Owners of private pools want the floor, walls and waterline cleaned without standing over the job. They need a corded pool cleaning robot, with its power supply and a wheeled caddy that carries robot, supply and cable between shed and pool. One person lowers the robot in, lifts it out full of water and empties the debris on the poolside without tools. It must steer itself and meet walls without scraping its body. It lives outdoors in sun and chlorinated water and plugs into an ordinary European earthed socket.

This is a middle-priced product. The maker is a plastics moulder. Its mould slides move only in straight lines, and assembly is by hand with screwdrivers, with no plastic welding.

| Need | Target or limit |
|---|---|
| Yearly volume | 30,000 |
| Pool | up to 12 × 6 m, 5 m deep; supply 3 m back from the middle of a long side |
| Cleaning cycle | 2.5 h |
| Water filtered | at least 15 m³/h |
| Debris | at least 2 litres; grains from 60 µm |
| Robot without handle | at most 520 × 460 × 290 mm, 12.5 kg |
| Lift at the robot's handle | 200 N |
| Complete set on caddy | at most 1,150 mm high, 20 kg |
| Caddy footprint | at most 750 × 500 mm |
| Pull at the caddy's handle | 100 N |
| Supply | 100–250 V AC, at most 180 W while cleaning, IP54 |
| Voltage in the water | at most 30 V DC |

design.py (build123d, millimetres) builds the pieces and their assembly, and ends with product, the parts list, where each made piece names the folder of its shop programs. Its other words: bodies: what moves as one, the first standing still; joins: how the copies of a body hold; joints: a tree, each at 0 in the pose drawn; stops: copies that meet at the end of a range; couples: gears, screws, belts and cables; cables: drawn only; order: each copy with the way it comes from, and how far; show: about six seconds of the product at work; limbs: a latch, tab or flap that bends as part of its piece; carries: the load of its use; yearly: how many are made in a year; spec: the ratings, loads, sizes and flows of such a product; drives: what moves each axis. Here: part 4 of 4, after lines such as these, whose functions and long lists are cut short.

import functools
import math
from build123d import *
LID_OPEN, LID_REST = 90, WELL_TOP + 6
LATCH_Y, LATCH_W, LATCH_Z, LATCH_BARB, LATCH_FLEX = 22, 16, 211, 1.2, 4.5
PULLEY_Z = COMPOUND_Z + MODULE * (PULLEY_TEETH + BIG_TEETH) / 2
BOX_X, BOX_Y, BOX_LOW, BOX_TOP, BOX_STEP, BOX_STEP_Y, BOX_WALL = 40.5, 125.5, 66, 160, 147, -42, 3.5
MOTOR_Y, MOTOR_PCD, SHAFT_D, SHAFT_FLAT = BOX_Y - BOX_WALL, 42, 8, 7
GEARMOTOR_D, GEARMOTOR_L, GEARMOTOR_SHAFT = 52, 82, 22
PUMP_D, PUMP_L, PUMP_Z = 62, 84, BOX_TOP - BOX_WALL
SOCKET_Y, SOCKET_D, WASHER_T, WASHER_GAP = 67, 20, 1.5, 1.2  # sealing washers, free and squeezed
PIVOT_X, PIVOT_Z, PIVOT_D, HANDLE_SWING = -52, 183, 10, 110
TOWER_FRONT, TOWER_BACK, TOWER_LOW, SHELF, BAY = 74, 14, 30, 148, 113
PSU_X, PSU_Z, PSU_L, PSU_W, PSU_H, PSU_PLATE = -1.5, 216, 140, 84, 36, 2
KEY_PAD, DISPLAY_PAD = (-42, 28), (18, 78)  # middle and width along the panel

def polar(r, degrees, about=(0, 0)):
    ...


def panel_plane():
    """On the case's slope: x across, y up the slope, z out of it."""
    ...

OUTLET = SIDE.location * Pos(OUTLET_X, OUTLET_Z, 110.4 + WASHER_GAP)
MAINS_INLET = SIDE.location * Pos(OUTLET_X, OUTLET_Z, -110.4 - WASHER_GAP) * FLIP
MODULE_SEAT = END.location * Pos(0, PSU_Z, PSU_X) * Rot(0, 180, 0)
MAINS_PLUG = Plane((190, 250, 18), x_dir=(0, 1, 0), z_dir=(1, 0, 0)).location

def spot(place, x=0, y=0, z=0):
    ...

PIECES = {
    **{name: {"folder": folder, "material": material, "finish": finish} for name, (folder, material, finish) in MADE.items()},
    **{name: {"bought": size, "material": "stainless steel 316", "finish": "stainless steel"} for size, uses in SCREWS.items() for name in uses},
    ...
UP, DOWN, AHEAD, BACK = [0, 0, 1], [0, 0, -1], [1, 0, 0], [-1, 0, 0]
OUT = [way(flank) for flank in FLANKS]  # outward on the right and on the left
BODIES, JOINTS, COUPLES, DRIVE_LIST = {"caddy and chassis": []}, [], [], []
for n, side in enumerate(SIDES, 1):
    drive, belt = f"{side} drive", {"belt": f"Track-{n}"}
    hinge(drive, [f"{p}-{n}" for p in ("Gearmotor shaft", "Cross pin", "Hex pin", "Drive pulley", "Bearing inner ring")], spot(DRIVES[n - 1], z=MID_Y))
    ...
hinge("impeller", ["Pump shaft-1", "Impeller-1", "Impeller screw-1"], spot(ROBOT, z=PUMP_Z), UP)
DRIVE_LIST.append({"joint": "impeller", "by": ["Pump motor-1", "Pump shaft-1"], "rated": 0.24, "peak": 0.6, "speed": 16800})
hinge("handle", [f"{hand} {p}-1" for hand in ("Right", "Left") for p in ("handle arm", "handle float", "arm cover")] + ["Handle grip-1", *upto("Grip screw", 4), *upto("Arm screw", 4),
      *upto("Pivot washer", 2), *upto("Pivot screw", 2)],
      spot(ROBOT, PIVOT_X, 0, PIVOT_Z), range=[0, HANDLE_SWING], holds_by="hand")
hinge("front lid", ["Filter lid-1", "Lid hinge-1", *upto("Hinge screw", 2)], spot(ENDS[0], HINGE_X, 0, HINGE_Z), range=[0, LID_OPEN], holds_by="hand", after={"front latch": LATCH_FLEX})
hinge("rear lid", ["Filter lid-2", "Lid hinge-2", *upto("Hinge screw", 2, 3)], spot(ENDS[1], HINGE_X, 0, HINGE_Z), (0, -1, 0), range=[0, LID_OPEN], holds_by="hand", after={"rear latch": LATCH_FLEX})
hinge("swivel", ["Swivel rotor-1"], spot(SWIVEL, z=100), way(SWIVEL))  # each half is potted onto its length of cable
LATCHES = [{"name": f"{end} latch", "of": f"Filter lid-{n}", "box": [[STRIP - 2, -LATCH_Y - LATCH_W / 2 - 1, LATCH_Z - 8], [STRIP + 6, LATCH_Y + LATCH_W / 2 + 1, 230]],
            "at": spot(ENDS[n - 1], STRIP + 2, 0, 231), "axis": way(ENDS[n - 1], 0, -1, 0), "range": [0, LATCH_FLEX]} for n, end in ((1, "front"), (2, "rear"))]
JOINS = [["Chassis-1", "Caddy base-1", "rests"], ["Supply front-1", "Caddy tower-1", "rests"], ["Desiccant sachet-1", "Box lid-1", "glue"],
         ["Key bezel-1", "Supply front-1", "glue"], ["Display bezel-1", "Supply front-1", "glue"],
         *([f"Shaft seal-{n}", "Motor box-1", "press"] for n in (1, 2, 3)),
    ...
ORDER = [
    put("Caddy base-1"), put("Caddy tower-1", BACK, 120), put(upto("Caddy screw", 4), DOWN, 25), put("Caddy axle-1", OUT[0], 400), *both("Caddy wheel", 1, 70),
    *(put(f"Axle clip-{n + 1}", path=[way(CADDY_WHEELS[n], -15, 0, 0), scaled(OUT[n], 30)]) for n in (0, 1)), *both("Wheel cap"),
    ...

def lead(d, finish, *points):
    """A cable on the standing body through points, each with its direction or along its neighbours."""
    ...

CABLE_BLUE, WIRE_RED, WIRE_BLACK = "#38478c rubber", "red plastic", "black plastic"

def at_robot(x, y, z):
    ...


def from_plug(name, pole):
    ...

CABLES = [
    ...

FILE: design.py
    lead(6.5, "black rubber", ((112, 40, 282), OUT[0]), (108, -40, 278), (70, -100, 262), ((30, -BAY - 5, 258), BACK), ((0, -BAY - 6, 258), (-1, -0.1, 0)), (spot(OUTLET, 10, 0, 22), (-1, -0.3, 0))),
    lead(2.5, "white plastic", spot(OUTLET, 0, -9, 24), (-48, -130, 228), (-58, -122, 206), (-50, -116, 222), spot(OUTLET, -6, -14, 2)),
    lead(7, "black rubber", (spot(MODULE_SEAT, -PSU_L / 2 - 5, 0, 11), BACK), (-36, 80, 236), (spot(MAINS_INLET, z=-9), OUT[1]), (spot(MAINS_INLET, z=20), OUT[1]), (-25, 180, 268),
         *((x + 6 * k, 205 + y, 270 + z - 9 * k) for k in range(3) for x, y, z in ((-12, 40, 8), (10, 72, 4), (26, 44, 8), (24, -20, 14), (4, -42, 12), (-14, -12, 10))), (22, 222, 240), (70, 240, 160), (112, 248, 60), (150, 250, 22), (spot(MAINS_PLUG), AHEAD)),
    *(lead(2.4, colour, (spot(MODULE_SEAT, PSU_L / 2 + 5, 3 * pole, 11), BACK), (-34, -78, 234 + 3 * pole), (spot(OUTLET, 4 * pole, 0, -15), OUT[0])) for pole, colour in ((1, WIRE_RED), (-1, WIRE_BLACK))),
    *(lead(1.5, "grey plastic", spot(panel_plane().location, middle, 0, -0.8), (-36, -middle, 284), (-22, -middle, 274), (spot(MODULE_SEAT, middle, PSU_W / 2, 16), DOWN)) for middle, _ in (KEY_PAD, DISPLAY_PAD)),
    *(wire for pole, colour in ((1, WIRE_RED), (-1, WIRE_BLACK)) for wire in (
        lead(2.2, colour, from_plug("J1", pole), at_robot(31, 93 + 2 * pole, 110), at_robot(24, 84 + 3 * pole, 134), at_robot(12, SOCKET_Y + 3 * pole, 140), at_robot(4 * pole, SOCKET_Y, BOX_TOP - 15)),
        lead(1.8, colour, from_plug("J2", pole), at_robot(-30, 80 + 2 * pole, 94 + pole), at_robot(-29, 44, 94 + pole), at_robot(-20, 35 + pole, 96), at_robot(17 * pole, MOTOR_Y - GEARMOTOR_L - 4, PULLEY_Z - 2.4)),
        lead(1.8, colour, from_plug("J3", pole), at_robot(-31, 46, 88 + pole), (at_robot(-34, 0, 92 + pole), OUT[0]), at_robot(-24, -32 + pole, 98), at_robot(17 * pole, GEARMOTOR_L + 4 - MOTOR_Y, PULLEY_Z - 2.4)))),
    lead(2.2, WIRE_RED, from_plug("J4", 1), at_robot(30, 46, 92), at_robot(*polar(35, 35), PUMP_Z - PUMP_L + 8)),
    lead(2.2, WIRE_BLACK, from_plug("J4", -1), at_robot(32, 40, 98), (at_robot(34, 0, 100), OUT[0]), at_robot(20, -31, 90), at_robot(-10, -34, 88), at_robot(*polar(35, 215), PUMP_Z - PUMP_L + 8)),
]

product = {
    "name": "Corded pool cleaning robot with caddy and power supply",
    "yearly": 30000,
    "pieces": PIECES,
    "bodies": BODIES,
    "joins": JOINS,
    "joints": JOINTS,
    "couples": COUPLES,
    "drives": DRIVE_LIST,
    "limbs": LATCHES,
    "stops": [{"joint": "handle", "at": 0, "between": ["Handle grip-1", "Column-1"]}, {"joint": "handle", "at": HANDLE_SWING, "between": ["Right handle arm-1", "Shell-1"]},
              *({"joint": f"{end} lid", "at": angle, "between": [f"Filter lid-{n}", stop]} for n, end in ((1, "front"), (2, "rear")) for angle, stop in ((0, "Shell-1"), (LID_OPEN, f"Hinge clip-{2 * n}")))],
    "carries": [{"on": ["Cable hook-1"], "newtons": 20}],  # the wet cable
    "cables": CABLES,
    "order": ORDER,
    "show": [{"move": {"right drive": 720, "left drive": 720, "impeller": 2160, "swivel": 180}, "seconds": 2.5, "steady": True},
             {"move": {"right drive": 1080, "left drive": 360, "impeller": 3600, "handle": 10}, "seconds": 1.5, "steady": True},
             {"move": {"front latch": LATCH_FLEX, "rear latch": LATCH_FLEX}, "seconds": 0.3}, {"move": {"front lid": LID_OPEN, "rear lid": 40}, "seconds": 1},
             {"move": {"front lid": 0, "rear lid": 0, "handle": 0}, "seconds": 1}, {"move": {"front latch": 0, "rear latch": 0}, "seconds": 0.2}],
    "spec": {"grams": 15500,  # the robot's 11 kg, and an estimate of 3.3 kg for the caddy and 1.2 kg for the supply
             "volts": 230, "watts": 180, "ip": 54, "depth_m": 5, "use": "outdoor, wet"},
}
